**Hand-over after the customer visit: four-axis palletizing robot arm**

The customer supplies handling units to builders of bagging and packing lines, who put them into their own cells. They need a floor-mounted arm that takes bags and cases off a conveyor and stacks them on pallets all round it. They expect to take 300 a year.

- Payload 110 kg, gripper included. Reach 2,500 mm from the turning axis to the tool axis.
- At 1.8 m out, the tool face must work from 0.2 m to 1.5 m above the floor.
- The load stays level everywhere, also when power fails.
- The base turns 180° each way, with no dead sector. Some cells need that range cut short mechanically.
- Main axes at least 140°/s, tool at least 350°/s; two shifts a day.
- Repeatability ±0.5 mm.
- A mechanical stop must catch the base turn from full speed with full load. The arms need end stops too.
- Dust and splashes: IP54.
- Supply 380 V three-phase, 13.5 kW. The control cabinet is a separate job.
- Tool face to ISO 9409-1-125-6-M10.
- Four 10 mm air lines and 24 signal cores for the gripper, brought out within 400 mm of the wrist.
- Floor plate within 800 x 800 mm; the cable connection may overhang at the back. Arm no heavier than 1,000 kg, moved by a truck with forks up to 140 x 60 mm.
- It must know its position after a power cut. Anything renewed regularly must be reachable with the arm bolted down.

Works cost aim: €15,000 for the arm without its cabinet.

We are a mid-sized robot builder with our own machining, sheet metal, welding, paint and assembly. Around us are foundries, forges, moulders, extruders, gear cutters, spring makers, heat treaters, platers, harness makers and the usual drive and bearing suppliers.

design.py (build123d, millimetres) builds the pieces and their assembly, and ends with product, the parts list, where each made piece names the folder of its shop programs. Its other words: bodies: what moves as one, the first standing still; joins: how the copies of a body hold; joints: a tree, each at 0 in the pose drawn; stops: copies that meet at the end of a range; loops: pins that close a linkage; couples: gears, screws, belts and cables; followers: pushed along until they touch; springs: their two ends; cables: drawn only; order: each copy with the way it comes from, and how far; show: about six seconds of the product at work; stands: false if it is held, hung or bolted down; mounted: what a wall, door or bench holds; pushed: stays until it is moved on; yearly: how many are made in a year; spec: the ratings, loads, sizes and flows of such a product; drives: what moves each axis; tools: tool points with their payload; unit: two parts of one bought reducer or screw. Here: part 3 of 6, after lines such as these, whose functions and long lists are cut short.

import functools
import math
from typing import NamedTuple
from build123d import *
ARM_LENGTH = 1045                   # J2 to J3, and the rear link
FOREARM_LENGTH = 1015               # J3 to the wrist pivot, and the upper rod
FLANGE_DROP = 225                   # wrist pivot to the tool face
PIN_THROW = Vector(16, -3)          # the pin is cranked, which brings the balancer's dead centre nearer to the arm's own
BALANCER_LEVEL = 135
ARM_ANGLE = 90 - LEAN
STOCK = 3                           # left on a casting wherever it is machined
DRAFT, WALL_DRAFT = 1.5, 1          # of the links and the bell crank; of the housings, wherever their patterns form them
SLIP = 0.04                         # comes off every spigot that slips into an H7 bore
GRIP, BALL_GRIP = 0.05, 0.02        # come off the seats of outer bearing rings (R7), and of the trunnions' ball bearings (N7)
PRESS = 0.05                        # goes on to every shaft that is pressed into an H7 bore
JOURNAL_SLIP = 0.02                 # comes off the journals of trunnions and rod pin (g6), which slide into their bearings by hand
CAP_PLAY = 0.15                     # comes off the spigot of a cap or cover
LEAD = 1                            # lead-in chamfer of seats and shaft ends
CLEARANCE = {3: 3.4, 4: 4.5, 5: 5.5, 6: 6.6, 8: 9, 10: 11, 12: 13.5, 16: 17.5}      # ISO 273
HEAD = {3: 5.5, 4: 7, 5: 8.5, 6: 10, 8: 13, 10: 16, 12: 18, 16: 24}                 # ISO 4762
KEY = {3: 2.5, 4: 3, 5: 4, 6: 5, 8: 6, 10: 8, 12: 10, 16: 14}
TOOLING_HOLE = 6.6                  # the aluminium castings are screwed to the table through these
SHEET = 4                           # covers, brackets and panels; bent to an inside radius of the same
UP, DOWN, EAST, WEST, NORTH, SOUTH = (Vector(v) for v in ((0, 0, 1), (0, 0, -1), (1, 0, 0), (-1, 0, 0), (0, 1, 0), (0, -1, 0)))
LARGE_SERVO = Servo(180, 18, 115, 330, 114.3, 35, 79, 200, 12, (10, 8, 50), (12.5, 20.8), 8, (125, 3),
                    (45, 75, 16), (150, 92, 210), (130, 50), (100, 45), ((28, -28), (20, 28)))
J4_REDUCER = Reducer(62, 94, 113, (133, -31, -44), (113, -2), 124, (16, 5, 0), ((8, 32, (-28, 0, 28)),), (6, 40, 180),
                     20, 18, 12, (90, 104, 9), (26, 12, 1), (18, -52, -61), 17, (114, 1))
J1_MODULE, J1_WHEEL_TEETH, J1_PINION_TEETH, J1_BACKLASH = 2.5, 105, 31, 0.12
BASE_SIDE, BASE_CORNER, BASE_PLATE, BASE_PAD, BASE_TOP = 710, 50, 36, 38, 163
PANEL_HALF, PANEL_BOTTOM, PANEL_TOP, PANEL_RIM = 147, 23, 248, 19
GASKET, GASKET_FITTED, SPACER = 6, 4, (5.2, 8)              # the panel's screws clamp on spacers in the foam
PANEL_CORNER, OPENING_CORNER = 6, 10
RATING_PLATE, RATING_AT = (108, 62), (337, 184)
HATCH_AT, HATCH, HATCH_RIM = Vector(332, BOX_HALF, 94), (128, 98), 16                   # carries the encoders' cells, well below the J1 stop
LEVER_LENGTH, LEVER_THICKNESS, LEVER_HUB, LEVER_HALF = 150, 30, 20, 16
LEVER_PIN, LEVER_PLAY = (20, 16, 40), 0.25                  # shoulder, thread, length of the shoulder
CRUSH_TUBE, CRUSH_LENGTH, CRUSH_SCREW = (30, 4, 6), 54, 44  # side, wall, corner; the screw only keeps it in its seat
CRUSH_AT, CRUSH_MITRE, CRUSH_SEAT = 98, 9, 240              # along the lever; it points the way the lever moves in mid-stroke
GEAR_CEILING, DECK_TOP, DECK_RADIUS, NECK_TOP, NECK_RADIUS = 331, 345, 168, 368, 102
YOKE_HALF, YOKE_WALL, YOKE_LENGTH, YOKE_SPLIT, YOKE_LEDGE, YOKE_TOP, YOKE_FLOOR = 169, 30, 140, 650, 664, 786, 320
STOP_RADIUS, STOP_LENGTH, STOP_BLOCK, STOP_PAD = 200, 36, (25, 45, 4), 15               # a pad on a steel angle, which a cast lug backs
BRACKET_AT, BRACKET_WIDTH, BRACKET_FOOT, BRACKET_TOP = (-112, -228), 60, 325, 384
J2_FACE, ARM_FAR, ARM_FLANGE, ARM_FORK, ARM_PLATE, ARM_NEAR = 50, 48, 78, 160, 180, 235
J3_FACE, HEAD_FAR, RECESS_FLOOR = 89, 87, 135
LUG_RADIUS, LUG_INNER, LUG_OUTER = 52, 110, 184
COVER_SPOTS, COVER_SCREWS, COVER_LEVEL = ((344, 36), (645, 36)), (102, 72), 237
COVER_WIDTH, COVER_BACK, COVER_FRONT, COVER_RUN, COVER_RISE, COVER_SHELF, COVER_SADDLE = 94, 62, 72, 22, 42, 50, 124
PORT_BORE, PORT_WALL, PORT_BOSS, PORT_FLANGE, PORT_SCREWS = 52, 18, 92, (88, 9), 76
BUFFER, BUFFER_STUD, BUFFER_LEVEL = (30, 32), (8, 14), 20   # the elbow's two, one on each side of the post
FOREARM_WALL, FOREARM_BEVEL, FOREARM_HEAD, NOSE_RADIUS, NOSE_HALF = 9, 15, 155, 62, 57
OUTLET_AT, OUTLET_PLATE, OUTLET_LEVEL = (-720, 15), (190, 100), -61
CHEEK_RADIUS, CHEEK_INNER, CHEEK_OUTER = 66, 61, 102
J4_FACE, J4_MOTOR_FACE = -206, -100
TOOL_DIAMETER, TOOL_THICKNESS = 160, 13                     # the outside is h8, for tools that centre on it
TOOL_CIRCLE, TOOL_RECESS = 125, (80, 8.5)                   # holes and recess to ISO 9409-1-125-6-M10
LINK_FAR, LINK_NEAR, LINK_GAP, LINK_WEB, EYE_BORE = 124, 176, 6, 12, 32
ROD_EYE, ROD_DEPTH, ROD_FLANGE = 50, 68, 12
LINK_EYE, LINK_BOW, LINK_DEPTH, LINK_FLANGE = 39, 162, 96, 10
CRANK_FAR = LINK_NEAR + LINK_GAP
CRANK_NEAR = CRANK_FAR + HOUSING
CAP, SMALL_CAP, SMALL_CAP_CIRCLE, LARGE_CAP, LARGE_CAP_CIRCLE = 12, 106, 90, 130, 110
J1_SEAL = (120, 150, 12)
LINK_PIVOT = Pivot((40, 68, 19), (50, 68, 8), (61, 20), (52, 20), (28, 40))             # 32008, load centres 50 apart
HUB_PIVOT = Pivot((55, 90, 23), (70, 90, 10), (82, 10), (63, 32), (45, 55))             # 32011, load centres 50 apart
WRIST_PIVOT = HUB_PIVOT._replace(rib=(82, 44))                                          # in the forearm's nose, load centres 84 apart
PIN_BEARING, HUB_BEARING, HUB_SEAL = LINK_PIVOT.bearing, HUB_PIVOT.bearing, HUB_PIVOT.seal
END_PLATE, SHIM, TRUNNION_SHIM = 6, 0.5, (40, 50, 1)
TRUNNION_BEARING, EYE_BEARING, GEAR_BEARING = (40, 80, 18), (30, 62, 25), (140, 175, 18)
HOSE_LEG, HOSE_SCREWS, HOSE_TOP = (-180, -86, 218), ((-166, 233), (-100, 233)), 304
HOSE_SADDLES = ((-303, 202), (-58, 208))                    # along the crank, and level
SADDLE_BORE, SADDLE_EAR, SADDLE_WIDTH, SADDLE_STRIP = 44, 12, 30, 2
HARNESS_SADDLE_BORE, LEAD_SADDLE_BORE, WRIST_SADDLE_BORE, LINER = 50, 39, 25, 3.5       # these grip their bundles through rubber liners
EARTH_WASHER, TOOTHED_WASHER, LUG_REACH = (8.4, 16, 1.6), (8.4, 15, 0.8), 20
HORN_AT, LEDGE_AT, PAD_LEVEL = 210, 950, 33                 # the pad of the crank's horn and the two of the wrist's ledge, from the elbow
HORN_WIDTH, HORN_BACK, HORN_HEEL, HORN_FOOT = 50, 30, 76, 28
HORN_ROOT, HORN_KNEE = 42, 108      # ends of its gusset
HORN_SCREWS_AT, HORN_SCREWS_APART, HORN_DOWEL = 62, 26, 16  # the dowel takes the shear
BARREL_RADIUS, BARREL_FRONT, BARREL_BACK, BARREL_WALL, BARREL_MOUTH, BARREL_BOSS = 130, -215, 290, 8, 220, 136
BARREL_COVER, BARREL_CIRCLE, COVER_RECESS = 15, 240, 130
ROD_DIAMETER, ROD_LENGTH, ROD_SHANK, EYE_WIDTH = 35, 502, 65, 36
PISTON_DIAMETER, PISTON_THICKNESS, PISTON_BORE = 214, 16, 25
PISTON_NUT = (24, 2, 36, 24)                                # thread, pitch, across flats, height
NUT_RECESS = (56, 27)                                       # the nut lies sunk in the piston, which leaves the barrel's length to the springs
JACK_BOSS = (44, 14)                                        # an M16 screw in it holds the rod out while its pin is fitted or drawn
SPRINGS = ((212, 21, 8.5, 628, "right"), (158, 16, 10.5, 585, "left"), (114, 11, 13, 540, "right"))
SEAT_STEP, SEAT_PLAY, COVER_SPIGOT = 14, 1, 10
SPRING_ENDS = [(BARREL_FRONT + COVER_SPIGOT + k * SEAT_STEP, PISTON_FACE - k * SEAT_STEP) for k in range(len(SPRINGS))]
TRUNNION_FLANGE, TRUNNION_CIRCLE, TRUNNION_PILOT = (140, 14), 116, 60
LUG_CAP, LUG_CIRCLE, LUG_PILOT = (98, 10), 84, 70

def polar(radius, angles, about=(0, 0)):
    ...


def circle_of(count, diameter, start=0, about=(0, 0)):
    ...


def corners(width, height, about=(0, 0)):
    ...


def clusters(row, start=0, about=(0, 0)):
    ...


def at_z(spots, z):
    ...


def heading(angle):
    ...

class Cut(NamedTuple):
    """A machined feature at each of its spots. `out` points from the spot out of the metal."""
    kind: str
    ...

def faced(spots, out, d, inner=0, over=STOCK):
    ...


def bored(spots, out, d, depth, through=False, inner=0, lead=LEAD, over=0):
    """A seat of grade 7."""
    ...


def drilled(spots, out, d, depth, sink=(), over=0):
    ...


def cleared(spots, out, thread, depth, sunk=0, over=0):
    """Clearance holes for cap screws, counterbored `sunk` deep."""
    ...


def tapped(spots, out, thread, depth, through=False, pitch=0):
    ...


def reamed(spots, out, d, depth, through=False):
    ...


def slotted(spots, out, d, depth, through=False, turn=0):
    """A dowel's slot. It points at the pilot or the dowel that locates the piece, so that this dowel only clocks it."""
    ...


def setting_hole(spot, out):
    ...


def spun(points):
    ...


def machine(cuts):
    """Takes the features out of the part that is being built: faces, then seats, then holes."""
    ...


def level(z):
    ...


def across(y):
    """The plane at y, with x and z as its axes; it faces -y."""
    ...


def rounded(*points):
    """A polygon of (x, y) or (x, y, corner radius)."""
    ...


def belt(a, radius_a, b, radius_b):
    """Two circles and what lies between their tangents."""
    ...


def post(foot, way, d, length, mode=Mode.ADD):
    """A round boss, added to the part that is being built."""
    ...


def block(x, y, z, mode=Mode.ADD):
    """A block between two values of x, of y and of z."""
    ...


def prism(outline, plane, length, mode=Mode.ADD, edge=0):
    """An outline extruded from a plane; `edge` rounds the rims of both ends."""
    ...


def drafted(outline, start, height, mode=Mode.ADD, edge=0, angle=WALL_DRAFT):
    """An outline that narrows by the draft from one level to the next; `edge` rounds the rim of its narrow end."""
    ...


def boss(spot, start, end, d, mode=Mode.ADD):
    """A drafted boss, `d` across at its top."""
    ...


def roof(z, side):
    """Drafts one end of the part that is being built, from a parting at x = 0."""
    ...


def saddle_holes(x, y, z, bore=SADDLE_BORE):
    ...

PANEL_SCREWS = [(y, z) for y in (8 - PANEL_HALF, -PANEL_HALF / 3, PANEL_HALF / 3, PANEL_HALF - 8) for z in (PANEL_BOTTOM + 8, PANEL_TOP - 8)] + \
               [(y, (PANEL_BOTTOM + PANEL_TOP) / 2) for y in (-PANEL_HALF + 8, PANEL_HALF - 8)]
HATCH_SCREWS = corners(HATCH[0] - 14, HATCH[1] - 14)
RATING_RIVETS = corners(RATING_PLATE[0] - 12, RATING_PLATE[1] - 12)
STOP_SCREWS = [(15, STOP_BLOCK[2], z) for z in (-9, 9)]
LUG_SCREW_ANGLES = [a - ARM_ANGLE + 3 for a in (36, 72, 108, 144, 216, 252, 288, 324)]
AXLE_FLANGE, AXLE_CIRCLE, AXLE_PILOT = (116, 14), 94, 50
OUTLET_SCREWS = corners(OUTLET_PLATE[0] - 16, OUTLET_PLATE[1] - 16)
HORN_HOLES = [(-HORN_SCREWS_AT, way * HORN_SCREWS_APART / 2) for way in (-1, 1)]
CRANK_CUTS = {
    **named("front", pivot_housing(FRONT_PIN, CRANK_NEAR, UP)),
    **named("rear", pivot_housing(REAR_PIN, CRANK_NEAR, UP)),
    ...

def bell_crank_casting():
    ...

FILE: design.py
def make_bell_crank():
    with BuildPart() as crank:
        add(bell_crank_casting())
        machine(CRANK_CUTS)
    return crank.part


# ================================================================ upper rod and rear link: one eye at the origin, z = 0 their middle
LINK_HALF = (LINK_NEAR - LINK_FAR) / 2


def link_cuts(length, eye, tooling):
    eyes, (x, y) = [(0, 0), (length, 0)], tooling
    return {"near faces": faced(at_z(eyes, LINK_HALF), UP, 2 * eye + 6, EYE_BORE),
            "eyes": bored(at_z(eyes, LINK_HALF), UP, EYE_BORE, 2 * LINK_HALF, True),
            "far faces": faced(at_z(eyes, -LINK_HALF), DOWN, 2 * eye + 6, EYE_BORE),
            "far lead-ins": bored(at_z(eyes, -LINK_HALF), DOWN, EYE_BORE, 4, True),
            "tooling holes": drilled(at_z([(x, y), (length - x, y)], LINK_WEB / 2), UP, TOOLING_HOLE, LINK_WEB)}


UPPER_ROD_CUTS = link_cuts(FOREARM_LENGTH, ROD_EYE, (68, 0))
REAR_LINK_BOSS = Vector(ARM_LENGTH / 2, -LINK_BOW - LINK_DEPTH / 2 + 13, LINK_HALF + 14)
REAR_LINK_CUTS = {**link_cuts(ARM_LENGTH, LINK_EYE, (48, -30)), "clamp hole": tapped([REAR_LINK_BOSS], UP, 8, 16)}


def link_body(outline, pocket, length, eye):
    """An I-section between two eyes."""
    with BuildPart() as link:
        for way in (1, -1):
            drafted(outline, 0, way * (LINK_HALF - 1), edge=3, angle=DRAFT)
            drafted(pocket, way * LINK_HALF, way * (LINK_WEB / 2 - LINK_HALF), Mode.SUBTRACT, 4, DRAFT)
        for x in (0, length):
            add(spun([(0, -LINK_HALF - STOCK), (eye - 1, -LINK_HALF - STOCK), (eye + 0.5, 0), (eye - 1, LINK_HALF + STOCK),
                      (0, LINK_HALF + STOCK)]).moved(Pos(x, 0)))
    return link.part


@functools.cache
def upper_rod_casting():
    middle = (FOREARM_LENGTH / 2, 0)
    with BuildSketch() as outline:
        with Locations(middle):
            Rectangle(FOREARM_LENGTH, ROD_DEPTH)
        with Locations((0, 0), (FOREARM_LENGTH, 0)):
            Circle(ROD_EYE - 3)
        fillet([v for v in outline.vertices() if abs(abs(v.Y) - ROD_DEPTH / 2) < 0.01], 60)
    with BuildSketch() as pocket:
        with Locations(middle):
            RectangleRounded(FOREARM_LENGTH - 2 * ROD_EYE - 4, ROD_DEPTH - 2 * ROD_FLANGE, 12)
    return link_body(outline.sketch, pocket.sketch, FOREARM_LENGTH, ROD_EYE)


def make_upper_rod():
    with BuildPart() as rod:
        add(upper_rod_casting())
        machine(UPPER_ROD_CUTS)
    return rod.part


def bow(inset):
    """The rear link between its two arcs, deeper in the middle than at the eyes."""
    end, middle = LINK_EYE - 3 - inset, LINK_DEPTH / 2 - inset
    x, y = tuple(heading(57) * end)[:2]
    with BuildSketch() as outline:
        with BuildLine():
            ThreePointArc((-x, -y), (ARM_LENGTH / 2, -LINK_BOW - middle), (ARM_LENGTH + x, -y))
            Line((ARM_LENGTH + x, -y), (ARM_LENGTH - x, y))
            ThreePointArc((ARM_LENGTH - x, y), (ARM_LENGTH / 2, -LINK_BOW + middle), (x, y))
            Line((x, y), (-x, -y))
        make_face()
    return outline.sketch


@functools.cache
def rear_link_casting():
    with BuildSketch() as outline:
        add(bow(0))
        with Locations((0, 0), (ARM_LENGTH, 0)):
            Circle(LINK_EYE - 1)
        fillet(outline.vertices(), 40)
    with BuildSketch() as pocket:
        add(bow(LINK_FLANGE))
        with Locations((0, 0), (ARM_LENGTH, 0)):
            Circle(LINK_EYE + 2, mode=Mode.SUBTRACT)
        fillet(pocket.vertices(), 6)
    with BuildPart() as link:
        add(link_body(outline.sketch, pocket.sketch, ARM_LENGTH, LINK_EYE))
        boss(REAR_LINK_BOSS, 0, REAR_LINK_BOSS.Z, 22)
    return link.part


def make_rear_link():
    with BuildPart() as link:
        add(rear_link_casting())
        machine(REAR_LINK_CUTS)
    return link.part


# ================================================================ balancer barrel: z along its axis, x along the trunnions
BARREL_CUTS = {
    "mouth face": faced([UP * BARREL_FRONT], DOWN, 2 * BARREL_RADIUS + 4, BARREL_MOUTH),
    "mouth": bored([UP * BARREL_FRONT], DOWN, BARREL_MOUTH, 36, True),
    **{f"{name} bearing seat": bored([out * BARREL_BOSS], out, TRUNNION_BEARING[1] - BALL_GRIP, TRUNNION_BEARING[2], inner=62)
       for name, out in (("near", WEST), ("far", EAST))},
    "cover screws": tapped(at_z(circle_of(8, BARREL_CIRCLE, 22.5), BARREL_FRONT), DOWN, 10, 23),
    "jack hole": tapped([UP * (BARREL_BACK + JACK_BOSS[1])], UP, 16, BARREL_WALL + JACK_BOSS[1], True),
}


@functools.cache
def barrel_casting():
    inside, front = BARREL_RADIUS - BARREL_WALL, BARREL_FRONT - STOCK
    with BuildPart() as room:
        with BuildSketch(Plane.XZ):
            add(rounded((0, front), (BARREL_MOUTH / 2 - STOCK, front), (BARREL_MOUTH / 2 - STOCK, BARREL_FRONT + 32), (inside, BARREL_FRONT + 55),
                        (inside, BARREL_BACK - BARREL_WALL, 12), (0, BARREL_BACK - BARREL_WALL)))
        revolve(axis=Axis.Z)
        for out in (WEST, EAST):
            post(out * (BARREL_MOUTH / 2), out, 110, 20, Mode.SUBTRACT)
    with BuildPart() as barrel:
        post(UP * front, UP, 2 * BARREL_RADIUS, BARREL_BACK - front + 3)
        roof(BARREL_BACK + 2, UP)
        fillet([edge for edge in barrel.edges().filter_by(GeomType.LINE, reverse=True) if edge.center().Z > 0], 20)
        post(UP * BARREL_BACK, UP, *JACK_BOSS)
        for out in (WEST, EAST):                            # swellings round the trunnion bearings
            add(spun([(0, 70), (104, 70), (92, 104), (56, BARREL_BOSS), (0, BARREL_BOSS)]).moved(Location(Plane((0, 0, 0), z_dir=out))))
        with BuildSketch(Plane.YZ.offset(-8)):              # lifting eye
            add(rounded((BARREL_RADIUS - 4, -38), (BARREL_RADIUS + 46, 8, 18), (BARREL_RADIUS - 4, 62)))
            with Locations((BARREL_RADIUS + 16, 10)):
                Circle(8, mode=Mode.SUBTRACT)
        extrude(amount=16)
        add(room.part, mode=Mode.SUBTRACT)
        for out in (WEST, EAST):                            # the inner rings run clear of the seats' floors
            floor = BARREL_BOSS - TRUNNION_BEARING[2]
            add(spun([(0, floor - 2), (30.5, floor - 2), (31, floor + STOCK), (36, floor + STOCK), (37, BARREL_BOSS), (0, BARREL_BOSS)])
                .moved(Location(Plane((0, 0, 0), z_dir=out))), mode=Mode.SUBTRACT)
    return barrel.part


def make_balancer_barrel():
    with BuildPart() as barrel:
        add(barrel_casting())
        machine(BARREL_CUTS)
    return barrel.part


# ================================================================ turned pieces
class Turned(NamedTuple):
    """A round piece along z: from `start` on, (diameter, length) outside and inside; a diameter of 0 is solid."""
    start: float
    outside: tuple
    inside: tuple = ()
    threads: tuple = ()     # (index of the outside step, pitch)
    lead: float = LEAD

    def run(self, steps):
        z, points = self.start, []
        for d, length in steps:
            points += [(d / 2, z), (d / 2, z + length)]
            z += length
        return points

    @property
    def end(self):
        return self.start + sum(length for _, length in self.outside)

    def section(self):
        """The half section, anticlockwise, with a lead-in on every outer corner."""
        ring = [Vector(p) for p in self.run(self.outside) + self.run(self.inside or ((0, self.end - self.start),))[::-1]]
        points = []
        for before, corner, after in zip(ring[-1:] + ring, ring, ring[1:] + ring[:1]):
            back, on = before - corner, after - corner
            if corner.X > 0 and on.cross(back).Z > 0:
                size = min(self.lead, back.length / 2 - 0.2, on.length / 2 - 0.2)
                size = math.floor(size * 10 + 0.01) / 10
                points += [corner + back.normalized() * size, corner + on.normalized() * size] if size > 0.15 else [corner]
            else:
                points.append(corner)
        return [(p.X, p.Y) for p in points]

    def male_threads(self):
        ends = self.run(self.outside)
        return [thread(True, self.outside[k][0], pitch, ends[2 * k][1], ends[2 * k + 1][1]) for k, pitch in self.threads]


def thread(male, d, pitch, start, end):
    start, end = ([0, 0, p] if isinstance(p, (int, float)) else list(p) for p in (start, end))
    return {"male": male, "d": d, "pitch": pitch, "from": start, "to": end}


def turned(shape, cuts=None):
    with BuildPart() as piece:
        with BuildSketch(Plane.XZ):
            Polygon(*shape.section(), align=None)
        revolve(axis=Axis.Z)
        machine(cuts or {})
    return piece.part


def relief(d, pitch):
    return (d - 1.6 * pitch, 3 if pitch < 2 else 4)


def plate_screws(pivot, z, out=UP):
    return tapped(at_z(circle_of(3, pivot.plate[1], 90), z), out, 6, 13)


# Link pin: z = 0 is the collar's face against the link's eye, into which it is pressed.
LINK_PIN = Turned(-50, ((EYE_BORE + PRESS, 50), (LINK_PIVOT.seal[0], LINK_GAP + LINK_PIVOT.inner_cone),
                        (PIN_BEARING[0], LINK_PIVOT.outer_cone - LINK_PIVOT.inner_cone - SHIM)))
LINK_PIN_CUTS = {"end screw": tapped([UP * LINK_PIN.start], DOWN, 10, 26), "plate screws": plate_screws(LINK_PIVOT, LINK_PIN.end)}
PIN_WASHER = Turned(0, ((42, 12),), ((CLEARANCE[10], 4), (17, 8)))


# Caps: z = 0 lies on the housing. The pocket takes the end plate and its screws
def cap_shape(seat, outside, spigot, pocket):
    return Turned(-spigot, ((seat - CAP_PLAY, spigot), (outside, CAP)), ((pocket, spigot + CAP - CAP_FLOOR), (0, CAP_FLOOR)))


CAP_SPIGOT, CAP_FLOOR = 7, 6
PIVOT_CAP = cap_shape(PIN_BEARING[1], SMALL_CAP, CAP_SPIGOT, 60)
PIVOT_CAP_CUTS = {"screws": cleared(at_z(circle_of(3, SMALL_CAP_CIRCLE, 90), CAP), UP, 6, CAP, 7),
                  "jack holes": tapped(at_z(circle_of(2, SMALL_CAP_CIRCLE, 72), CAP), UP, 5, CAP, True),
                  "grease hole": tapped(at_z(polar(25, [35]), CAP), UP, 6, CAP_FLOOR, True)}
HUB_CAP = WRIST_CAP = cap_shape(HUB_BEARING[1], LARGE_CAP, CAP_SPIGOT, 80)
HUB_CAP_CUTS = {"screws": cleared(at_z(circle_of(6, LARGE_CAP_CIRCLE, 90), CAP), UP, 8, CAP, 8.5),
                "jack holes": tapped(at_z(circle_of(2, LARGE_CAP_CIRCLE, 58), CAP), UP, 6, CAP, True),
                "grease hole": tapped([UP * CAP], UP, 6, CAP_FLOOR, True)}
WRIST_CAP_CUTS = {"screws": cleared(at_z(circle_of(3, LARGE_CAP_CIRCLE, 90), CAP), UP, 8, CAP, 8.5)}

# Wrist shaft: it slips by hand through the near cheek and the bearings in the forearm's nose, and its flange is screwed to that cheek. An end plate
# draws the spacer, which lies in the far cheek
WRIST_SHOULDER, WRIST_PILOT, WRIST_END = NOSE_HALF - WRIST_PIVOT.inner_cone, CHEEK_INNER + 1, CHEEK_OUTER - CAP_SPIGOT - 3
WRIST_TRACK = (HUB_SEAL[0], WRIST_PILOT - WRIST_SHOULDER)
WRIST_SHAFT = Turned(SHIM - WRIST_END, ((HUB_BEARING[0], WRIST_END + WRIST_SHOULDER - SHIM), WRIST_TRACK, (HUB_BEARING[1] - SLIP, CHEEK_OUTER - WRIST_PILOT),
                                        (LARGE_CAP, CAP)))
WRIST_SHAFT_CUTS = {"screws": WRIST_CAP_CUTS["screws"]._replace(spots=at_z(WRIST_CAP_CUTS["screws"].spots, WRIST_SHAFT.end)),
                    "plate screws": plate_screws(HUB_PIVOT, WRIST_SHAFT.start, DOWN),
                    "grease way": Cut("drill", [UP * WRIST_SHAFT.start], DOWN, 16, 180),
                    "grease hole": tapped([UP * WRIST_SHAFT.end], UP, 6, WRIST_SHAFT.end - WRIST_SHAFT.start - 180, True),
                    "grease outlet": drilled([NORTH * HUB_BEARING[0] / 2], NORTH, 5, HUB_BEARING[0] / 2 - 6)}
WRIST_SPACER = Turned(WRIST_SHOULDER, (WRIST_TRACK, (HUB_BEARING[1] - SLIP, WRIST_END - WRIST_PILOT)), ((HUB_BEARING[0] + SLIP, WRIST_END - WRIST_SHOULDER),))

# Elbow axle: z = 0 lies on the floor of the lower arm's recess
AXLE_SHOULDER = CRANK_FAR + HUB_PIVOT.inner_cone - RECESS_FLOOR
ELBOW_AXLE = Turned(-7, ((AXLE_PILOT - SLIP, 7), AXLE_FLANGE, (HUB_SEAL[0], AXLE_SHOULDER - AXLE_FLANGE[1]),
                         (HUB_BEARING[0], HUB_PIVOT.outer_cone - HUB_PIVOT.inner_cone - SHIM)))
ELBOW_AXLE_CUTS = {"screws": cleared(at_z(circle_of(6, AXLE_CIRCLE, 30), AXLE_FLANGE[1]), UP, 8, AXLE_FLANGE[1], 8),
                   "plate screws": plate_screws(HUB_PIVOT, ELBOW_AXLE.end)}

# Trunnion and rod pin: z = 0 is the underside of the flange. The trunnions' shims are picked to bring the barrel in line with the rod's eye.
# Their bearings are pressed into the barrel by the outer ring; the journals slide in, with paste against fretting, so that no blow passes the balls
TRUNNION_REACH = YOKE_HALF - BARREL_BOSS
TRUNNION_PIN = Turned(-TRUNNION_REACH - TRUNNION_BEARING[2], ((TRUNNION_BEARING[0] - JOURNAL_SLIP, TRUNNION_BEARING[2] + TRUNNION_SHIM[2]),
                                                              (50, 5 - TRUNNION_SHIM[2]), (TRUNNION_PILOT - SLIP, TRUNNION_REACH - 5), TRUNNION_FLANGE))
TRUNNION_CUTS = {"screws": cleared(at_z(circle_of(4, TRUNNION_CIRCLE, 45), TRUNNION_FLANGE[1]), UP, 8, TRUNNION_FLANGE[1]),
                 "jack holes": tapped(at_z(circle_of(2, TRUNNION_CIRCLE, 90), TRUNNION_FLANGE[1]), UP, 8, TRUNNION_FLANGE[1], True),
                 "puller hole": tapped(at_z([(-42, 0)], TRUNNION_FLANGE[1]), UP, 12, TRUNNION_FLANGE[1], True),
                 "centre screw": tapped([UP * TRUNNION_FLANGE[1]], UP, 8, 16)}
EYE_NEAR, EYE_FAR = (BALANCER_LEVEL + way * EYE_BEARING[2] / 2 for way in (1, -1))
EYE_COLLAR, EYE_PLAY, PIN_END = 36, 0.3, 70                 # what the eye's inner ring lies between, and its end play; level of the pin's end
PIN_FLOAT = 0.15                                            # comes off the rod pin's pilot, so that its journal finds the seat in the far cheek
LUG_PIN_SHAPE = Turned(ARM_FORK - LUG_OUTER, ((LUG_PILOT - PIN_FLOAT, LUG_OUTER - ARM_FORK), LUG_CAP), lead=0.5)
PIN_JOURNAL = Turned(PIN_END - LUG_OUTER, ((EYE_BEARING[0] - JOURNAL_SLIP, EYE_NEAR + EYE_PLAY - PIN_END),
                                           (EYE_COLLAR, LUG_OUTER - EYE_NEAR - EYE_PLAY)))
LUG_PIN_CUTS = {"screws": cleared(at_z(polar(LUG_CIRCLE / 2, LUG_SCREW_ANGLES), LUG_CAP[1]), UP, 8, LUG_CAP[1]),
                "jack holes": tapped(at_z(circle_of(2, LUG_CIRCLE, 3 - ARM_ANGLE), LUG_CAP[1]), UP, 8, LUG_CAP[1], True)}
EYE_SPACER = Turned(0, ((EYE_COLLAR, EYE_FAR - LUG_INNER),), ((EYE_BEARING[0] + 0.2, EYE_FAR - LUG_INNER),), lead=0.5)

# Balancer: z along its axis. A tube in the cover guides the rod in two self-lubricating bushes
ROD_BUSH, ROD_WIPER = (ROD_DIAMETER, 45, 40), (ROD_DIAMETER, 47, 7)
GUIDE_SEAT, GUIDE_DIAMETER, GUIDE_BORE, GUIDE_LENGTH = 55, 62, 40, 205
GUIDE_RELIEF = (46, 41)             # the front bush lies behind it, clear of the length that the cover squeezes
BUSH_PLAY, ROD_PLAY = 0.05, 0.08    # the bushes come bored E7 and close 0.04 as they are pressed in; the chrome takes 0.04, which leaves 0.05 to run in
RECESS_DEPTH = BARREL_COVER + COVER_SPIGOT
SPRING_SEATS = [(outside - 2 * wire - SEAT_PLAY, SEAT_STEP) for outside, wire, *_ in SPRINGS]      # each step guides one spring and carries the next
PISTON_NOSE = len(SPRINGS) * SEAT_STEP
PISTON_HUB = PISTON_NOSE + PISTON_THICKNESS - NUT_RECESS[1]
BALANCER_COVER = Turned(BARREL_FRONT - BARREL_COVER, ((2 * BARREL_RADIUS, BARREL_COVER), (BARREL_MOUTH - CAP_PLAY, COVER_SPIGOT), *SPRING_SEATS),
                        ((COVER_RECESS, RECESS_DEPTH), (GUIDE_SEAT, PISTON_NOSE)))
BALANCER_COVER_CUTS = {"screws": cleared(at_z(circle_of(8, BARREL_CIRCLE, 22.5), BALANCER_COVER.start), DOWN, 10, BARREL_COVER)}
FRONT_BUSH = ROD_WIPER[2] + GUIDE_RELIEF[1]
GUIDE_TUBE = Turned(BALANCER_COVER.start + RECESS_DEPTH, ((GUIDE_SEAT + PRESS, PISTON_NOSE), (GUIDE_DIAMETER, GUIDE_LENGTH - PISTON_NOSE)),
                    (ROD_WIPER[1:], GUIDE_RELIEF, ROD_BUSH[1:], (GUIDE_BORE, GUIDE_LENGTH - FRONT_BUSH - 2 * ROD_BUSH[2]), ROD_BUSH[1:]), lead=0.5)
PISTON = Turned(-PISTON_NOSE, (*SPRING_SEATS[::-1], (PISTON_DIAMETER, PISTON_THICKNESS)), ((PISTON_BORE, PISTON_HUB), NUT_RECESS))
ROD_THREAD = (24, 2, 28)
BALANCER_ROD = Turned(-ROD_THREAD[2], ((ROD_THREAD[0], ROD_THREAD[2] - 4), relief(*ROD_THREAD[:2]), (ROD_DIAMETER - ROD_PLAY, ROD_LENGTH - PISTON_NOSE),
                                       (PISTON_BORE - SLIP, PISTON_HUB - 4), relief(*PISTON_NUT[:2]), (PISTON_NUT[0], PISTON_NUT[3] + 3)),
                      threads=((0, ROD_THREAD[1]), (5, PISTON_NUT[1])))
ROD_SOCKET = (12, 14)               # a hex key holds the rod while its eye and nut are tightened

BALANCER_ROD_CUTS = {"socket": Cut("drill", [UP * BALANCER_ROD.end], UP, ROD_SOCKET[0] + 0.2, ROD_SOCKET[1] + 2)}

# Cable sleeve in the J1 bore: z = 0 lies against the reducer's carrier.
CARRIER_PILOT, SLEEVE_CIRCLE, SLEEVE_RING = 8, 140, (124, 2)
CABLE_SLEEVE = Turned(-8, ((156, 8), (J1_SEAL[0], NECK_TOP + 4 - BASE_TOP + CARRIER_PILOT)), ((110, NECK_TOP + 12 - BASE_TOP + CARRIER_PILOT),))
CABLE_SLEEVE_CUTS = {"screws": cleared(at_z(circle_of(4, SLEEVE_CIRCLE, 45), CABLE_SLEEVE.start), DOWN, 5, 8)}

# Tool flange: z = 0 is the tool face, and z points up to the reducer
TOOL_HEIGHT = FLANGE_DROP + J4_FACE
TOOL_FLANGE = Turned(0, ((TOOL_DIAMETER, TOOL_THICKNESS), (104, TOOL_HEIGHT + 1.5 - TOOL_THICKNESS)),
                     (TOOL_RECESS, (0, TOOL_HEIGHT - TOOL_RECESS[1]), (J4_REDUCER.carrier + SLIP, 1.5)), lead=0.5)
TOOL_FLANGE_CUTS = {"carrier screws": cleared(at_z(clusters(J4_REDUCER.rows[0]), TOOL_RECESS[1]), DOWN, 8, TOOL_HEIGHT - TOOL_RECESS[1], 5.5),
                    "grease inlet": tapped([UP * TOOL_RECESS[1]], DOWN, 8, TOOL_HEIGHT - TOOL_RECESS[1], True),
                    "J4 setting hole": setting_hole((TOOL_DIAMETER / 2, 0, TOOL_THICKNESS / 2), EAST),
                    "tool screws": tapped(at_z(circle_of(6, TOOL_CIRCLE, 30), 0), DOWN, 10, TOOL_THICKNESS, True),
                    "tool dowel": reamed(at_z(polar(TOOL_CIRCLE / 2, [180]), 0), DOWN, 10, TOOL_THICKNESS, True),
                    "carrier dowel": slotted(at_z(polar(J4_REDUCER.dowel[1], J4_REDUCER.dowel[2:]), TOOL_HEIGHT), UP, 6, 6)}

# J1 pinion: z = 0 is its toothed end. It stands proud of the motor's shaft, so that the end screw and washer clamp it on the shaft's shoulder.
SHAFT_SHOULDER, PINION_PROUD, PINION_FACE, PINION_HUB = 4, 0.5, 28, 60
PINION_LENGTH = LARGE_SERVO.reach - SHAFT_SHOULDER + PINION_PROUD
PINION_BLANK = Turned(0, ((J1_MODULE * (J1_PINION_TEETH + 2), PINION_FACE), (PINION_HUB, PINION_LENGTH - PINION_FACE)), ((LARGE_SERVO.shaft, PINION_LENGTH),), lead=0.5)
PINION_WASHER = Turned(0, ((46, 8),), ((CLEARANCE[LARGE_SERVO.end_screw], 8),), lead=0.5)


def make_link_pin():
    return turned(LINK_PIN, LINK_PIN_CUTS)


def make_pin_washer():
    return turned(PIN_WASHER)


def make_pivot_cap():
    return turned(PIVOT_CAP, PIVOT_CAP_CUTS)


def make_hub_cap():
    return turned(HUB_CAP, HUB_CAP_CUTS)


def make_wrist_cap():
    return turned(WRIST_CAP, WRIST_CAP_CUTS)


def make_wrist_shaft():
    return turned(WRIST_SHAFT, WRIST_SHAFT_CUTS)


def make_wrist_spacer():
    return turned(WRIST_SPACER)


def make_elbow_axle():
    return turned(ELBOW_AXLE, ELBOW_AXLE_CUTS)


def make_trunnion():
    return turned(TRUNNION_PIN, TRUNNION_CUTS)


def make_rod_pin():
    with BuildPart() as pin:
        add(turned(LUG_PIN_SHAPE, LUG_PIN_CUTS))
        with Locations(PIN_THROW):
            add(turned(PIN_JOURNAL))
    return pin.part


def make_eye_spacer():
    return turned(EYE_SPACER)


def make_balancer_cover():
    return turned(BALANCER_COVER, BALANCER_COVER_CUTS)


def make_guide_tube():
    return turned(GUIDE_TUBE)


def make_piston():
    return turned(PISTON)


def make_balancer_rod():
    with BuildPart() as rod:
        add(turned(BALANCER_ROD, BALANCER_ROD_CUTS))
        hexagon(ROD_SOCKET[0], BALANCER_ROD.end - ROD_SOCKET[1], ROD_SOCKET[1], Mode.SUBTRACT, 0)
    return rod.part


def make_cable_sleeve():
    return turned(CABLE_SLEEVE, CABLE_SLEEVE_CUTS)


def make_tool_flange():
    return turned(TOOL_FLANGE, TOOL_FLANGE_CUTS)


def spur_outline(teeth, thinning):
    """Involute teeth of 20 degrees, the first on +x."""
    pitch = J1_MODULE * teeth / 2
    base, root, tip = pitch * math.cos(math.radians(20)), pitch - 1.25 * J1_MODULE, pitch + J1_MODULE
    unrolled = lambda r: math.sqrt(max(r / base, 1) ** 2 - 1) - math.acos(min(base / r, 1))
    half = lambda r: math.degrees((math.pi * J1_MODULE / 2 - thinning) / (2 * pitch) + unrolled(pitch) - unrolled(r))
    radii = (root, (root + tip) / 2, tip)
    with BuildSketch() as gear:
        with BuildLine():
            for k in range(teeth):
                middle = 360 * k / teeth
                rising, falling = ([polar(r, [middle + way * half(r)])[0] for r in radii[::-way]] for way in (-1, 1))
                ThreePointArc(*rising)
                Line(rising[2], falling[0])
                ThreePointArc(*falling)
                Line(falling[2], polar(root, [middle + 360 / teeth - half(root)])[0])
        make_face()
    return gear.sketch


def make_j1_pinion():
    with BuildPart() as pinion:
        add(turned(PINION_BLANK))
        with BuildSketch():
            Circle(PINION_BLANK.outside[0][0])
            add(spur_outline(J1_PINION_TEETH, J1_BACKLASH), mode=Mode.SUBTRACT)
        extrude(amount=PINION_FACE, mode=Mode.SUBTRACT)
        block((0, LARGE_SERVO.keyway[1]), (-LARGE_SERVO.key[0] / 2, LARGE_SERVO.key[0] / 2), (0, PINION_BLANK.end), Mode.SUBTRACT)
    return pinion.part


def make_pinion_washer():
    return turned(PINION_WASHER)


def spring(k):
    (outside, wire, *_), (start, end) = SPRINGS[k], SPRING_ENDS[k]
    with BuildPart() as coil:
        with BuildSketch():
            Circle(outside / 2)
            Circle(outside / 2 - wire, mode=Mode.SUBTRACT)
        extrude(amount=end - start)
    return coil.part


def make_outer_spring():
    return spring(0)


def make_middle_spring():
    return spring(1)


def make_inner_spring():
    return spring(2)


# ================================================================ milled pieces
EYE_RADIUS, EYE_NECK, EYE_BLEND, EYE_SHOULDER = 42, 46, 20, 56
ROD_EYE_CUTS = {"bearing seat": bored([UP * EYE_WIDTH / 2], UP, EYE_BEARING[1] - GRIP, (EYE_WIDTH + EYE_BEARING[2]) / 2, inner=EYE_SHOULDER),
                "shoulder": bored([DOWN * EYE_BEARING[2] / 2], UP, EYE_SHOULDER, (EYE_WIDTH - EYE_BEARING[2]) / 2, True, lead=0),
                "rod thread": tapped([EAST * ROD_SHANK], EAST, ROD_THREAD[0], ROD_SHANK - EYE_SHOULDER / 2, True, ROD_THREAD[1]),
                "lock screw": tapped([Vector(ROD_SHANK - 16, -EYE_NECK / 2)], SOUTH, 8, (EYE_NECK - ROD_THREAD[0]) / 2 + 1, True)}


def rod_eye_outline():
    with BuildSketch() as outline:
        Circle(EYE_RADIUS)
        Rectangle(ROD_SHANK, EYE_NECK, align=(Align.MIN, Align.CENTER))
        fillet([v for v in outline.vertices() if 0 < v.X < EYE_RADIUS], EYE_BLEND)
    return outline.sketch


def make_rod_eye():
    with BuildPart() as eye:
        extrude(rod_eye_outline(), EYE_WIDTH / 2, both=True)
        machine(ROD_EYE_CUTS)
    return eye.part


STOP_BLOCK_CUTS = {"screws": cleared([Vector(x, 0, z) for x, _, z in STOP_SCREWS], SOUTH, 6, STOP_BLOCK[2])}


def make_stop_block():
    short, long, wall = STOP_BLOCK
    with BuildPart() as stop:
        extrude(rounded((0, 0), (short, 0), (short, wall), (wall, wall), (wall, long), (0, long)), STOP_LENGTH / 2, both=True)
        machine(STOP_BLOCK_CUTS)
    return stop.part


HORN_LENGTH = CRANK_FAR - PAD_LEVEL + STOP_LENGTH / 2
HORN_CUTS = {"screws": cleared(at_z(HORN_HOLES, 0), UP, 12, HORN_FOOT), "dowel": reamed([Vector(0, 0)], UP, HORN_DOWEL, 22)._replace(spare=0)}


def horn_outline():
    return rounded((HORN_BACK, 0), (-HORN_HEEL, 0), (-HORN_HEEL, -HORN_FOOT, 3), (-HORN_ROOT, -HORN_FOOT, 12), (0, -HORN_KNEE, 40), (0, -HORN_LENGTH),
                   (HORN_BACK, -HORN_LENGTH, 12))


def make_stop_horn():
    """It reaches from the bell crank's far face, at z = 0, over the forearm's back"""
    with BuildPart() as horn:
        prism(horn_outline(), across(HORN_WIDTH / 2), HORN_WIDTH)
        machine(HORN_CUTS)
    return horn.part


CRUSH_TUBE_CUTS = {"screw": cleared([Vector(CRUSH_SCREW, 0, CRUSH_TUBE[0] / 2)], UP, 6, CRUSH_TUBE[0])}


def make_crush_tube():
    """Its mitred nose is at the origin."""
    side, wall, corner = CRUSH_TUBE
    with BuildPart() as tube:
        with BuildSketch(Plane.YZ.offset(CRUSH_LENGTH)):
            RectangleRounded(side, side, corner)
            RectangleRounded(side - 2 * wall, side - 2 * wall, corner - wall, mode=Mode.SUBTRACT)
        extrude(amount=-CRUSH_LENGTH - side / 2)
        split(bisect_by=Plane((0, 0, 0), z_dir=heading(CRUSH_MITRE)))
        machine(CRUSH_TUBE_CUTS)
    return tube.part


# ================================================================ sheet pieces
def bent_strip(legs, thickness, width):
    """A strip along y whose underside runs through (x, z) corners; each bend has an inside radius of one thickness."""
    points = [Vector(p) for p in legs]
    ways = [(b - a).normalized() for a, b in zip(points, points[1:])]
    turns = [0, *(a.cross(b).Z for a, b in zip(ways, ways[1:])), 0]
    lifts = [((a + b) / (1 + a.dot(b))).rotate(Axis.Z, 90) * thickness for a, b in zip(ways[:1] + ways, ways + ways[-1:])]
    corner = lambda p, turn: (p.X, p.Y, thickness * (1 if turn > 0 else 2)) if turn else (p.X, p.Y)
    under = [corner(p, -turn) for p, turn in zip(points, turns)]
    over = [corner(p + lift, turn) for p, lift, turn in zip(points, lifts, turns)]
    return Solid.extrude(across(width / 2) * rounded(*under, *over[::-1]), SOUTH * width)


def pierce(spots, d, out=UP):
    for spot in spots:
        post(Vector(spot) - out * 6, out, d, 12, Mode.SUBTRACT)


def end_plate_blank(pivot):
    with BuildSketch() as blank:
        Circle(pivot.plate[0] / 2)
        with Locations(*circle_of(3, pivot.plate[1], 90)):
            Circle(CLEARANCE[6] / 2, mode=Mode.SUBTRACT)
    return blank.sketch


def make_pivot_end_plate():
    with BuildPart() as plate:
        extrude(end_plate_blank(LINK_PIVOT), END_PLATE)
    return plate.part


def make_hub_end_plate():
    with BuildPart() as plate:
        extrude(end_plate_blank(HUB_PIVOT), END_PLATE)
    return plate.part


LEVER_CUTS = {"pin": reamed([UP * LEVER_THICKNESS], UP, LEVER_PIN[0], LEVER_THICKNESS, True)}


def lever_blank():
    with BuildSketch() as blank:
        Circle(LEVER_HUB)
        add(rounded((0, -LEVER_HALF), (LEVER_LENGTH, -LEVER_HALF, 6), (LEVER_LENGTH, LEVER_HALF, 6), (0, LEVER_HALF)))
        fillet([v for v in blank.vertices() if 0 < v.X < LEVER_HUB], 12)
    return blank.sketch


def make_j1_stop_lever():
    with BuildPart() as lever:
        extrude(lever_blank(), LEVER_THICKNESS)
        machine(LEVER_CUTS)
    return lever.part


COVER_LEGS = ((-COVER_BACK, 0), (COVER_FRONT, 0), (COVER_FRONT + COVER_RUN, COVER_RISE), (COVER_FRONT + COVER_RUN + COVER_SHELF, COVER_RISE))
COVER_CORNER = 6
CLINCH_HOLE, CLINCH_BODY = 8.7, (11, 4)                     # self-clinching nuts M6 under the saddles
ARM_COVER_CUTS = {"clinch nuts": drilled(saddle_holes(COVER_SADDLE, 0, COVER_RISE + SHEET), UP, CLINCH_HOLE, SHEET)}


def make_arm_cover():
    with BuildPart() as cover:
        add(bent_strip(COVER_LEGS, SHEET, COVER_WIDTH))
        ends = cover.edges().filter_by(Axis.Z).group_by(Axis.X)
        fillet(ends[0] + ends[-1], COVER_CORNER)
        pierce(corners(*COVER_SCREWS), CLEARANCE[6])
        machine(ARM_COVER_CUTS)
    return cover.part


BRACKET_LEGS = ((-18, 0), (30, 0), (30, BRACKET_TOP - BRACKET_FOOT - SHEET), (190, BRACKET_TOP - BRACKET_FOOT - SHEET))
BRACKET_HOLES = corners(16, 40)


def make_hose_bracket():
    with BuildPart() as bracket:
        add(bent_strip(BRACKET_LEGS, SHEET, BRACKET_WIDTH))
        ends = bracket.edges().filter_by(Axis.Z).group_by(Axis.X)
        fillet(ends[0] + ends[-1], COVER_CORNER)
        pierce(BRACKET_HOLES, CLEARANCE[6])
    return bracket.part


# Hose plate: its underside is z = 0, its leg hangs down at y = 0, and x runs along the bell crank
HOSE_PLATE_OUTLINE = ((-312, 10), (-10, 10, 8), (-10, 92, 8), (-96, 92, 30), (-138, 134, 30), (-312, 134))
HOSE_LIP = ((-331, -10), (-321, 0), (HOSE_PLATE_OUTLINE[0][0], 0))                     # the front end is turned down under the hoses
HOSE_DROP = HOSE_TOP - SHEET - HOSE_LEG[2]
HOSE_PLATE_CUTS = {"clinch nuts": drilled([s for x, z in HOSE_SADDLES for s in saddle_holes(x, CRANK_NEAR - z, SHEET)], UP, CLINCH_HOLE, SHEET)}


def make_hose_plate():
    with BuildPart() as plate:
        prism(rounded(*HOSE_PLATE_OUTLINE), level(0), SHEET)
        leg = bent_strip(((0, -HOSE_DROP), (0, 0), (20, 0)), SHEET, HOSE_LEG[1] - HOSE_LEG[0])
        add(leg.moved(Pos((HOSE_LEG[0] + HOSE_LEG[1]) / 2, 0) * Rot(0, 0, 90)))
        fillet(plate.edges().filter_by(Axis.Y).group_by(Axis.Z)[0], COVER_CORNER)
        near, far = HOSE_PLATE_OUTLINE[0][1], HOSE_PLATE_OUTLINE[-1][1]
        add(bent_strip(HOSE_LIP, SHEET, far - near).moved(Pos(0, (near + far) / 2)))
        fillet([edge for edge in plate.edges().filter_by(GeomType.LINE) if edge.length < SHEET + 1 and edge.center().X < HOSE_LIP[0][0]], COVER_CORNER)
        pierce([(x, 0, y - HOSE_TOP + SHEET) for x, y in HOSE_SCREWS], CLEARANCE[6], NORTH)
        machine(HOSE_PLATE_CUTS)
    return plate.part


# Connector panel, seen from behind the robot: x is the product's y, and y its z.
PANEL_MIDDLE, PANEL_SIZE = (PANEL_BOTTOM + PANEL_TOP) / 2, (2 * PANEL_HALF, PANEL_TOP - PANEL_BOTTOM)
HAN_SPOTS, HAN_WINDOW, HAN_SCREWS = ((-100, 134), (-36, 134)), (35, 112), (32, 130)       # Han 24B bulkhead housing
USER_SPOT, USER_BORE, UNION_BORE = (78, 70), 28.5, 20.5
UNION_SPOTS = [(x, y) for y in (108, 140) for x in (52, 104)]
BOARD, BOARD_HOLES, STANDOFF, STANDOFF_HOLE = (90, 60, 1.6), (80, 50), 10, 4.2
BOARD_PLUG, BOARD_CORNER = (-36, 0), 3
CELL_HOLDERS, HOLDER_PEGS = ((-19, 10), (-19, -10)), ((2.75, 6), (49.25, -6))             # Keystone 2460, from its plus pin
OUTLET_USER, OUTLET_UNIONS, OUTLET_LEADS = (58, 0), corners(30, 34, (0, 0)), ((-54, 18), (-54, -18))
OUTLET_TAB, OUTLET_SHELF, OUTLET_SADDLE = 70, 96, 135       # a tab of the outlet plate holds the leads of J4 clear of the wrist's cap
OUTLET_LEGS = ((OUTLET_PLATE[0] / 2, 0), (OUTLET_PLATE[0] / 2 + 12, 0), (OUTLET_PLATE[0] / 2 + 12, OUTLET_SHELF), (OUTLET_SADDLE + 22, OUTLET_SHELF))


def panel_outline(hole):
    with BuildSketch() as outline:
        with Locations((0, PANEL_MIDDLE)):
            RectangleRounded(*PANEL_SIZE, PANEL_CORNER)
        with Locations(*PANEL_SCREWS):
            Circle(hole / 2, mode=Mode.SUBTRACT)
    return outline.sketch


CONNECTOR_PANEL_CUTS = {"housing screws": tapped(at_z([s for spot in HAN_SPOTS for s in corners(*HAN_SCREWS, spot)], SHEET), UP, 4, SHEET, True)}


def panel_blank():
    with BuildSketch() as blank:
        add(panel_outline(CLEARANCE[5]))
        with Locations(*HAN_SPOTS):
            RectangleRounded(*HAN_WINDOW, 3, mode=Mode.SUBTRACT)
        with Locations(USER_SPOT):
            Circle(USER_BORE / 2, mode=Mode.SUBTRACT)
        with Locations(*UNION_SPOTS):
            Circle(UNION_BORE / 2, mode=Mode.SUBTRACT)
    return blank.sketch


def make_connector_panel():
    with BuildPart() as panel:
        extrude(panel_blank(), SHEET)
        machine(CONNECTOR_PANEL_CUTS)
    return panel.part


def make_panel_gasket():
    with BuildPart() as gasket:
        with BuildSketch():
            add(panel_outline(SPACER[1]))
            with Locations((0, PANEL_MIDDLE)):
                RectangleRounded(PANEL_SIZE[0] - 2 * PANEL_RIM, PANEL_SIZE[1] - 2 * PANEL_RIM, OPENING_CORNER, mode=Mode.SUBTRACT)
        extrude(amount=GASKET)
    return gasket.part


HATCH_CUTS = {"standoffs": drilled(at_z(corners(*BOARD_HOLES), SHEET), UP, STANDOFF_HOLE, SHEET)}


def hatch_outline(hole):
    with BuildSketch() as outline:
        RectangleRounded(*HATCH, PANEL_CORNER)
        with Locations(*HATCH_SCREWS):
            Circle(hole / 2, mode=Mode.SUBTRACT)
    return outline.sketch


def make_battery_hatch():
    with BuildPart() as hatch:
        extrude(hatch_outline(CLEARANCE[5]), SHEET)
        machine(HATCH_CUTS)
    return hatch.part


def make_hatch_gasket():
    with BuildPart() as gasket:
        with BuildSketch():
            add(hatch_outline(SPACER[1]))
            RectangleRounded(HATCH[0] - 2 * HATCH_RIM, HATCH[1] - 2 * HATCH_RIM, PANEL_CORNER, mode=Mode.SUBTRACT)
        extrude(amount=GASKET)
    return gasket.part


OUTLET_PLATE_CUTS = {"clinch nuts": drilled(saddle_holes(-OUTLET_SADDLE, 0, OUTLET_SHELF + SHEET, WRIST_SADDLE_BORE), UP, CLINCH_HOLE, SHEET)}


def outlet_blank():
    with BuildSketch() as blank:
        RectangleRounded(*OUTLET_PLATE, 10)
        for spots, d in ((OUTLET_SCREWS, CLEARANCE[5]), ([OUTLET_USER], USER_BORE), ((*OUTLET_UNIONS, *OUTLET_LEADS), UNION_BORE)):
            with Locations(*spots):
                Circle(d / 2, mode=Mode.SUBTRACT)
    return blank.sketch


def make_outlet_plate():
    with BuildPart() as plate:
        extrude(outlet_blank(), SHEET)
        add(bent_strip(OUTLET_LEGS, SHEET, OUTLET_TAB).moved(Rot(0, 0, 180)))
        fillet(plate.edges().filter_by(Axis.Z).group_by(Axis.X)[0], COVER_CORNER)
        machine(OUTLET_PLATE_CUTS)
    return plate.part


def make_rating_plate():
    with BuildPart() as plate:
        with BuildSketch():
            RectangleRounded(*RATING_PLATE, 3)
            with Locations(*RATING_RIVETS):
                Circle(CLEARANCE[3] / 2, mode=Mode.SUBTRACT)
        extrude(amount=1)
    return plate.part


def make_battery_board():
    with BuildPart() as board:
        with BuildSketch():
            RectangleRounded(*BOARD[:2], BOARD_CORNER)
            with Locations(*CELL_HOLDERS), Locations(*HOLDER_PEGS):
                Circle(1.3, mode=Mode.SUBTRACT)
            with Locations(*corners(*BOARD_HOLES)):
                Circle(1.6, mode=Mode.SUBTRACT)
        extrude(amount=BOARD[2])
    return board.part


# ================================================================ standard parts
RUN = 0.05                          # play between the rings of a bearing, and inside the bought drives


def revolved(*points):
    with BuildPart() as piece:
        with BuildSketch(Plane.XZ):
            Polygon(*dict.fromkeys(points), align=None)
        revolve(axis=Axis.Z)
    return piece.part


def ring_of(bore, outside, z0, z1):
    return revolved((bore / 2, z0), (outside / 2, z0), (outside / 2, z1), (bore / 2, z1))


def hexagon(flats, z, height, mode=Mode.ADD, turn=30):
    with BuildSketch() as outline:
        RegularPolygon(flats / 2, 6, major_radius=False, rotation=turn)
    prism(outline.sketch, level(z), height, mode)


@functools.cache
def make_fixing(standard, d, length):
    r = d / 2
    shank = [(0, -length), (r - 0.6, -length), (r, 0.6 - length), (r, 0)]
    if standard == "ISO2338":
        return revolved((0, 0), (0.8 * r, 0), (r, d / 10), (r, length - d / 10), (0.8 * r, length), (0, length))
    head, top, key = {"ISO4762": ([(HEAD[d] / 2, 0), (HEAD[d] / 2, 0.9 * d), (0.44 * HEAD[d], d)], d, KEY[d]),
                      "DIN7984": ([(HEAD[d] / 2, 0), (HEAD[d] / 2, 0.55 * d), (0.44 * HEAD[d], 0.625 * d)], 0.625 * d, 0.625 * d),
                      "ISO7380": ([(0.95 * d, 0), (0.95 * d, 0.1 * d), (0.8 * d, 0.3 * d), (0.4 * d, 0.55 * d)], 0.55 * d, 0.6 * d),
                      "DIN908": ([(0.7 * d, 0), (0.7 * d, 0.3 * d)], 0.3 * d, r),
                      "ISO4026": ([], 0, r)}[standard]
    with BuildPart() as screw:
        add(revolved(*shank, *head, (0, top)))
        hexagon(key, top - 0.5 * d, 0.5 * d, Mode.SUBTRACT)
    return screw.part


@functools.cache
def make_o_ring(bore, cord):
    with BuildPart() as ring:
        Torus((bore + cord) / 2, cord / 2)
    return ring.part


def ring_groove(bore, cord, z, way):
    """Points of a face groove, from the inside out; it squeezes its O-ring by a quarter."""
    return [(bore / 2, z), (bore / 2, z + way * 0.75 * cord), (bore / 2 + 1.3 * cord, z + way * 0.75 * cord), (bore / 2 + 1.3 * cord, z)]


def ring_seat(d, width, way):
    """The seat of a bearing's ring, with its broken corners."""
    return [(d / 2 + way * 0.8, 0), (d / 2, 0.8), (d / 2, width - 0.8), (d / 2 + way * 0.8, width)]


def raceway(bore, outside, width, z):
    """Radius of a taper roller bearing's cup at z; z = 0 is its thick end."""
    return (bore + outside) / 4 + 0.5 + z * (outside - bore) / (7 * width)


@functools.cache
def make_cone(bore, outside, width):
    small, large = (raceway(bore, outside, width, z) - RUN for z in (0, width))
    return revolved(*ring_seat(bore, width, 1), (large, width), (small, 0))


@functools.cache
def make_cup(bore, outside, width):
    depth = round(0.76 * width * 2) / 2
    return revolved(*ring_seat(outside, depth, -1), (raceway(bore, outside, width, depth), depth), (raceway(bore, outside, width, 0), 0))


def ball_track(bore, outside, width, play):
    r, rise = bore / 2 + (outside - bore) / 6 + play, (outside - bore) / 8
    return [(r, 0), (r, width / 4 - play), (r + rise, width / 4 - play), (r + rise, 3 * width / 4 + play), (r, 3 * width / 4 + play), (r, width)]


@functools.cache
def make_inner_ring(bore, outside, width):
    return revolved(*ring_seat(bore, width, 1)[::-1], *ball_track(bore, outside, width, 0))

@functools.cache
def make_outer_ring(bore, outside, width):
    face, track = outside / 2 - (outside - bore) / 6, ball_track(bore, outside, width, RUN)
    shield = [(face, 0), (face, 1), (track[0][0], 1)]
    return revolved(*ring_seat(outside, width, -1)[::-1], *shield, *track[1:-1], *[(r, width - z) for r, z in shield[::-1]])


@functools.cache
def make_lip_seal(shaft, outside, width):
    """DIN 3760, its closed face at z = 0."""
    r, rim = shaft / 2, outside / 2 + 0.1
    return revolved((r + 1, 0), (rim, 0), (rim, width), (rim - 1.5, width), (rim - 1.5, 2), (r + 2.5, 2), (r + 2.5, width - 1),
                    (r + 0.8, width - 1), (r - 0.2, width - 2))


@functools.cache
def make_shim(bore, outside, thickness=SHIM):
    return ring_of(bore, outside - 0.2, 0, thickness)


def make_rod_bush():
    return revolved(*ring_seat(ROD_BUSH[1] + PRESS, ROD_BUSH[2], -1), *ring_seat(ROD_BUSH[0] + BUSH_PLAY, ROD_BUSH[2], 1)[::-1])


def make_breather():
    with BuildPart() as breather:
        post((0, 0, 0), DOWN, 16, 14)
        hexagon(22, 0, 8)
        post((0, 0, 8), DOWN, 12, 1, Mode.SUBTRACT)
        post((0, 0, -14), UP, 8, 18, Mode.SUBTRACT)
    return breather.part


def make_shoulder_screw():
    """ISO 7379, its shoulder standing on z = 0."""
    shoulder, size, top = LEVER_PIN
    with BuildPart() as screw:
        add(revolved((0, -20), (size / 2 - 1, -20), (size / 2, -19), (size / 2, 0), (shoulder / 2 - 0.03, 0), (shoulder / 2 - 0.03, top), (15, top),
                     (15, top + 13), (14, top + 14), (0, top + 14)))
        hexagon(10, top + 6, 8, Mode.SUBTRACT)
    return screw.part


@functools.cache
def make_key(width, height, length):
    """DIN 6885 A, its underside on x = 0, along z."""
    with BuildPart() as key:
        with BuildSketch(Plane.YZ):
            SlotOverall(length, width, rotation=90)
        extrude(amount=height)
    return key.part


@functools.cache
def make_saddle(bore):
    r, ear = bore / 2, bore / 2 + SADDLE_EAR + 8
    with BuildPart() as saddle:
        with BuildSketch(Plane.YZ):
            with Locations((0, r)):
                Circle(r + SADDLE_STRIP)
            Rectangle(bore + 2 * SADDLE_STRIP, r, align=(Align.CENTER, Align.MIN))
            Rectangle(2 * ear, SADDLE_STRIP, align=(Align.CENTER, Align.MIN))
            SlotCenterToCenter(bore, bore, rotation=90, mode=Mode.SUBTRACT)
        extrude(amount=SADDLE_WIDTH / 2, both=True)
        pierce(saddle_holes(0, 0, 0, bore), CLEARANCE[6])
    return saddle.part


def make_clinch_nut():
    (d, height), shank = CLINCH_BODY, CLINCH_HOLE / 2
    return revolved((3, -0.9), (shank, -0.9), (shank, 0), (d / 2, 0), (d / 2, height), (3, height))


@functools.cache
def make_liner(bore):
    with BuildPart() as liner:
        post((-SADDLE_WIDTH / 2, 0, bore / 2), EAST, bore, SADDLE_WIDTH)
        block((-SADDLE_WIDTH / 2, SADDLE_WIDTH / 2), (-bore / 2, bore / 2), (0, bore / 2))      # its flat foot lies on the seat
        for way in (EAST, WEST):                            # lips over the saddle's edges
            post(way * SADDLE_WIDTH / 2 + UP * (bore / 2 + SADDLE_STRIP), way, bore, 2)
        post((-SADDLE_WIDTH, 0, bore / 2), EAST, bore - 2 * LINER, 2 * SADDLE_WIDTH, Mode.SUBTRACT)
    return liner.part


def make_ring_lug():
    """DIN 46234; its barrel points along x."""
    hole, outside, thickness = EARTH_WASHER
    with BuildPart() as lug:
        prism(belt((0, 0), outside / 2, (12, 0), 3), level(0), thickness)
        post((10, 0, 3.5), EAST, 7, LUG_REACH - 10)
        post((0, 0, 0), UP, hole, thickness, Mode.SUBTRACT)
    return lug.part


def make_stop_pad():
    with BuildPart() as pad:
        Box(STOP_PAD, STOP_BLOCK[1], STOP_LENGTH, align=(Align.MAX, Align.MIN, Align.CENTER))
    return pad.part


def make_buffer():
    r, stud = BUFFER[0] / 2, BUFFER_STUD[0] / 2
    return revolved((0, -BUFFER_STUD[1]), (stud, -BUFFER_STUD[1]), (stud, 0), (r, 0), (r, 10), (r - 4, BUFFER[1] - 8), (5, BUFFER[1]), (0, BUFFER[1]))


def make_port_flange():
    """Holds a cable seal in its port."""
    (outside, height), rim = PORT_FLANGE, PORT_BORE / 2 + 6.2
    with BuildPart() as flange:
        add(revolved((rim, 0), (outside / 2, 0), (outside / 2, height), (27, height), (24, height - 3), (24, 4), (rim, 4)))
        for spot in circle_of(2, PORT_SCREWS):
            post((*spot, 0), UP, CLEARANCE[5], height, Mode.SUBTRACT)
    return flange.part


def make_sleeve_guard():
    """A soft, rounded lip in each end of the J1 sleeve."""
    r = CABLE_SLEEVE.inside[0][0] / 2
    return revolved((r + 0.3, -14), (r + 0.3, 0), (r + 4, 0), (r + 4, 3), (r + 1, 4), (r - 2, 2.5), (r - 3, 0), (r - 3, -10), (r - 1, -14))


def ringed(diameters, radius):
    """Cables that lie side by side on a circle, the first on +x: diameter and offset of each."""
    return list(zip(diameters, polar(radius, [360 * (sum(diameters[:k]) + (d - diameters[0]) / 2) / sum(diameters) for k, d in enumerate(diameters)])))


POWER, J4_POWER, SIGNAL, USER_LINE, AIR, BATTERY_LEAD, EARTH_LEAD = 14, 10, 8, 13, 10, 4, 5        # diameters
TABLE_BUNDLE = ringed((POWER, SIGNAL, POWER, SIGNAL), 9)
ARM_BUNDLE = ringed((POWER, SIGNAL, AIR, AIR, USER_LINE, AIR, AIR, SIGNAL), 14.5) + [(J4_POWER, (0, 0))]


def make_cable_seal(bundle, squeeze):
    """A split plug that grips each cable of a bundle; it is `squeeze` a side larger than its hole."""
    with BuildPart() as seal:
        post((0, 0, 0), DOWN, PORT_BORE + 2 * squeeze, PORT_WALL)
        post((0, 0, 0), UP, PORT_BORE + 12, 4)
        for d, (x, y) in bundle:
            post((x, -y, 4), DOWN, d, PORT_WALL + 4, Mode.SUBTRACT)
    return seal.part


# ================================================================ connectors: z = 0 is the wall's outer face.
HAN_BODY, HAN_FLANGE, HAN_INSERT, HAN_LEVER = (43, 120, 29), (140, 5), 14, ((46, 16), (32, 42), (80, 30))
FLAT_SEAL, FLAT_SEAL_FITTED = 1.25, 1                               # under everything that passes through the connector panel
SOCKET_HEIGHT, PLUG_LENGTH, PLUG_PITCH = 16, 52, 1.5
USER_SOCKET, UNION = (28, 1, 34, 22, 26), (20, 1, 24, 18, 24)       # thread, pitch, across flats, inside and outside length
LEAD_SOCKET = (20, PLUG_PITCH, 26, 22, 22)


def make_standoff():
    with BuildPart() as standoff:
        post((0, 0, 0), UP, STANDOFF_HOLE + 0.04, STANDOFF)
        post((0, 0, STANDOFF), DOWN, 3, 6, Mode.SUBTRACT)
    return standoff.part


def han_outline():
    with BuildSketch() as outline:
        RectangleRounded(HAN_BODY[0], HAN_FLANGE[0], 4)
        with Locations(*corners(*HAN_SCREWS)):
            Circle(CLEARANCE[4] / 2, mode=Mode.SUBTRACT)
    return outline.sketch


def make_han_gasket():
    with BuildPart() as gasket:
        with BuildSketch():
            add(han_outline())
            RectangleRounded(*HAN_WINDOW, 3, mode=Mode.SUBTRACT)
        extrude(amount=FLAT_SEAL)
    return gasket.part
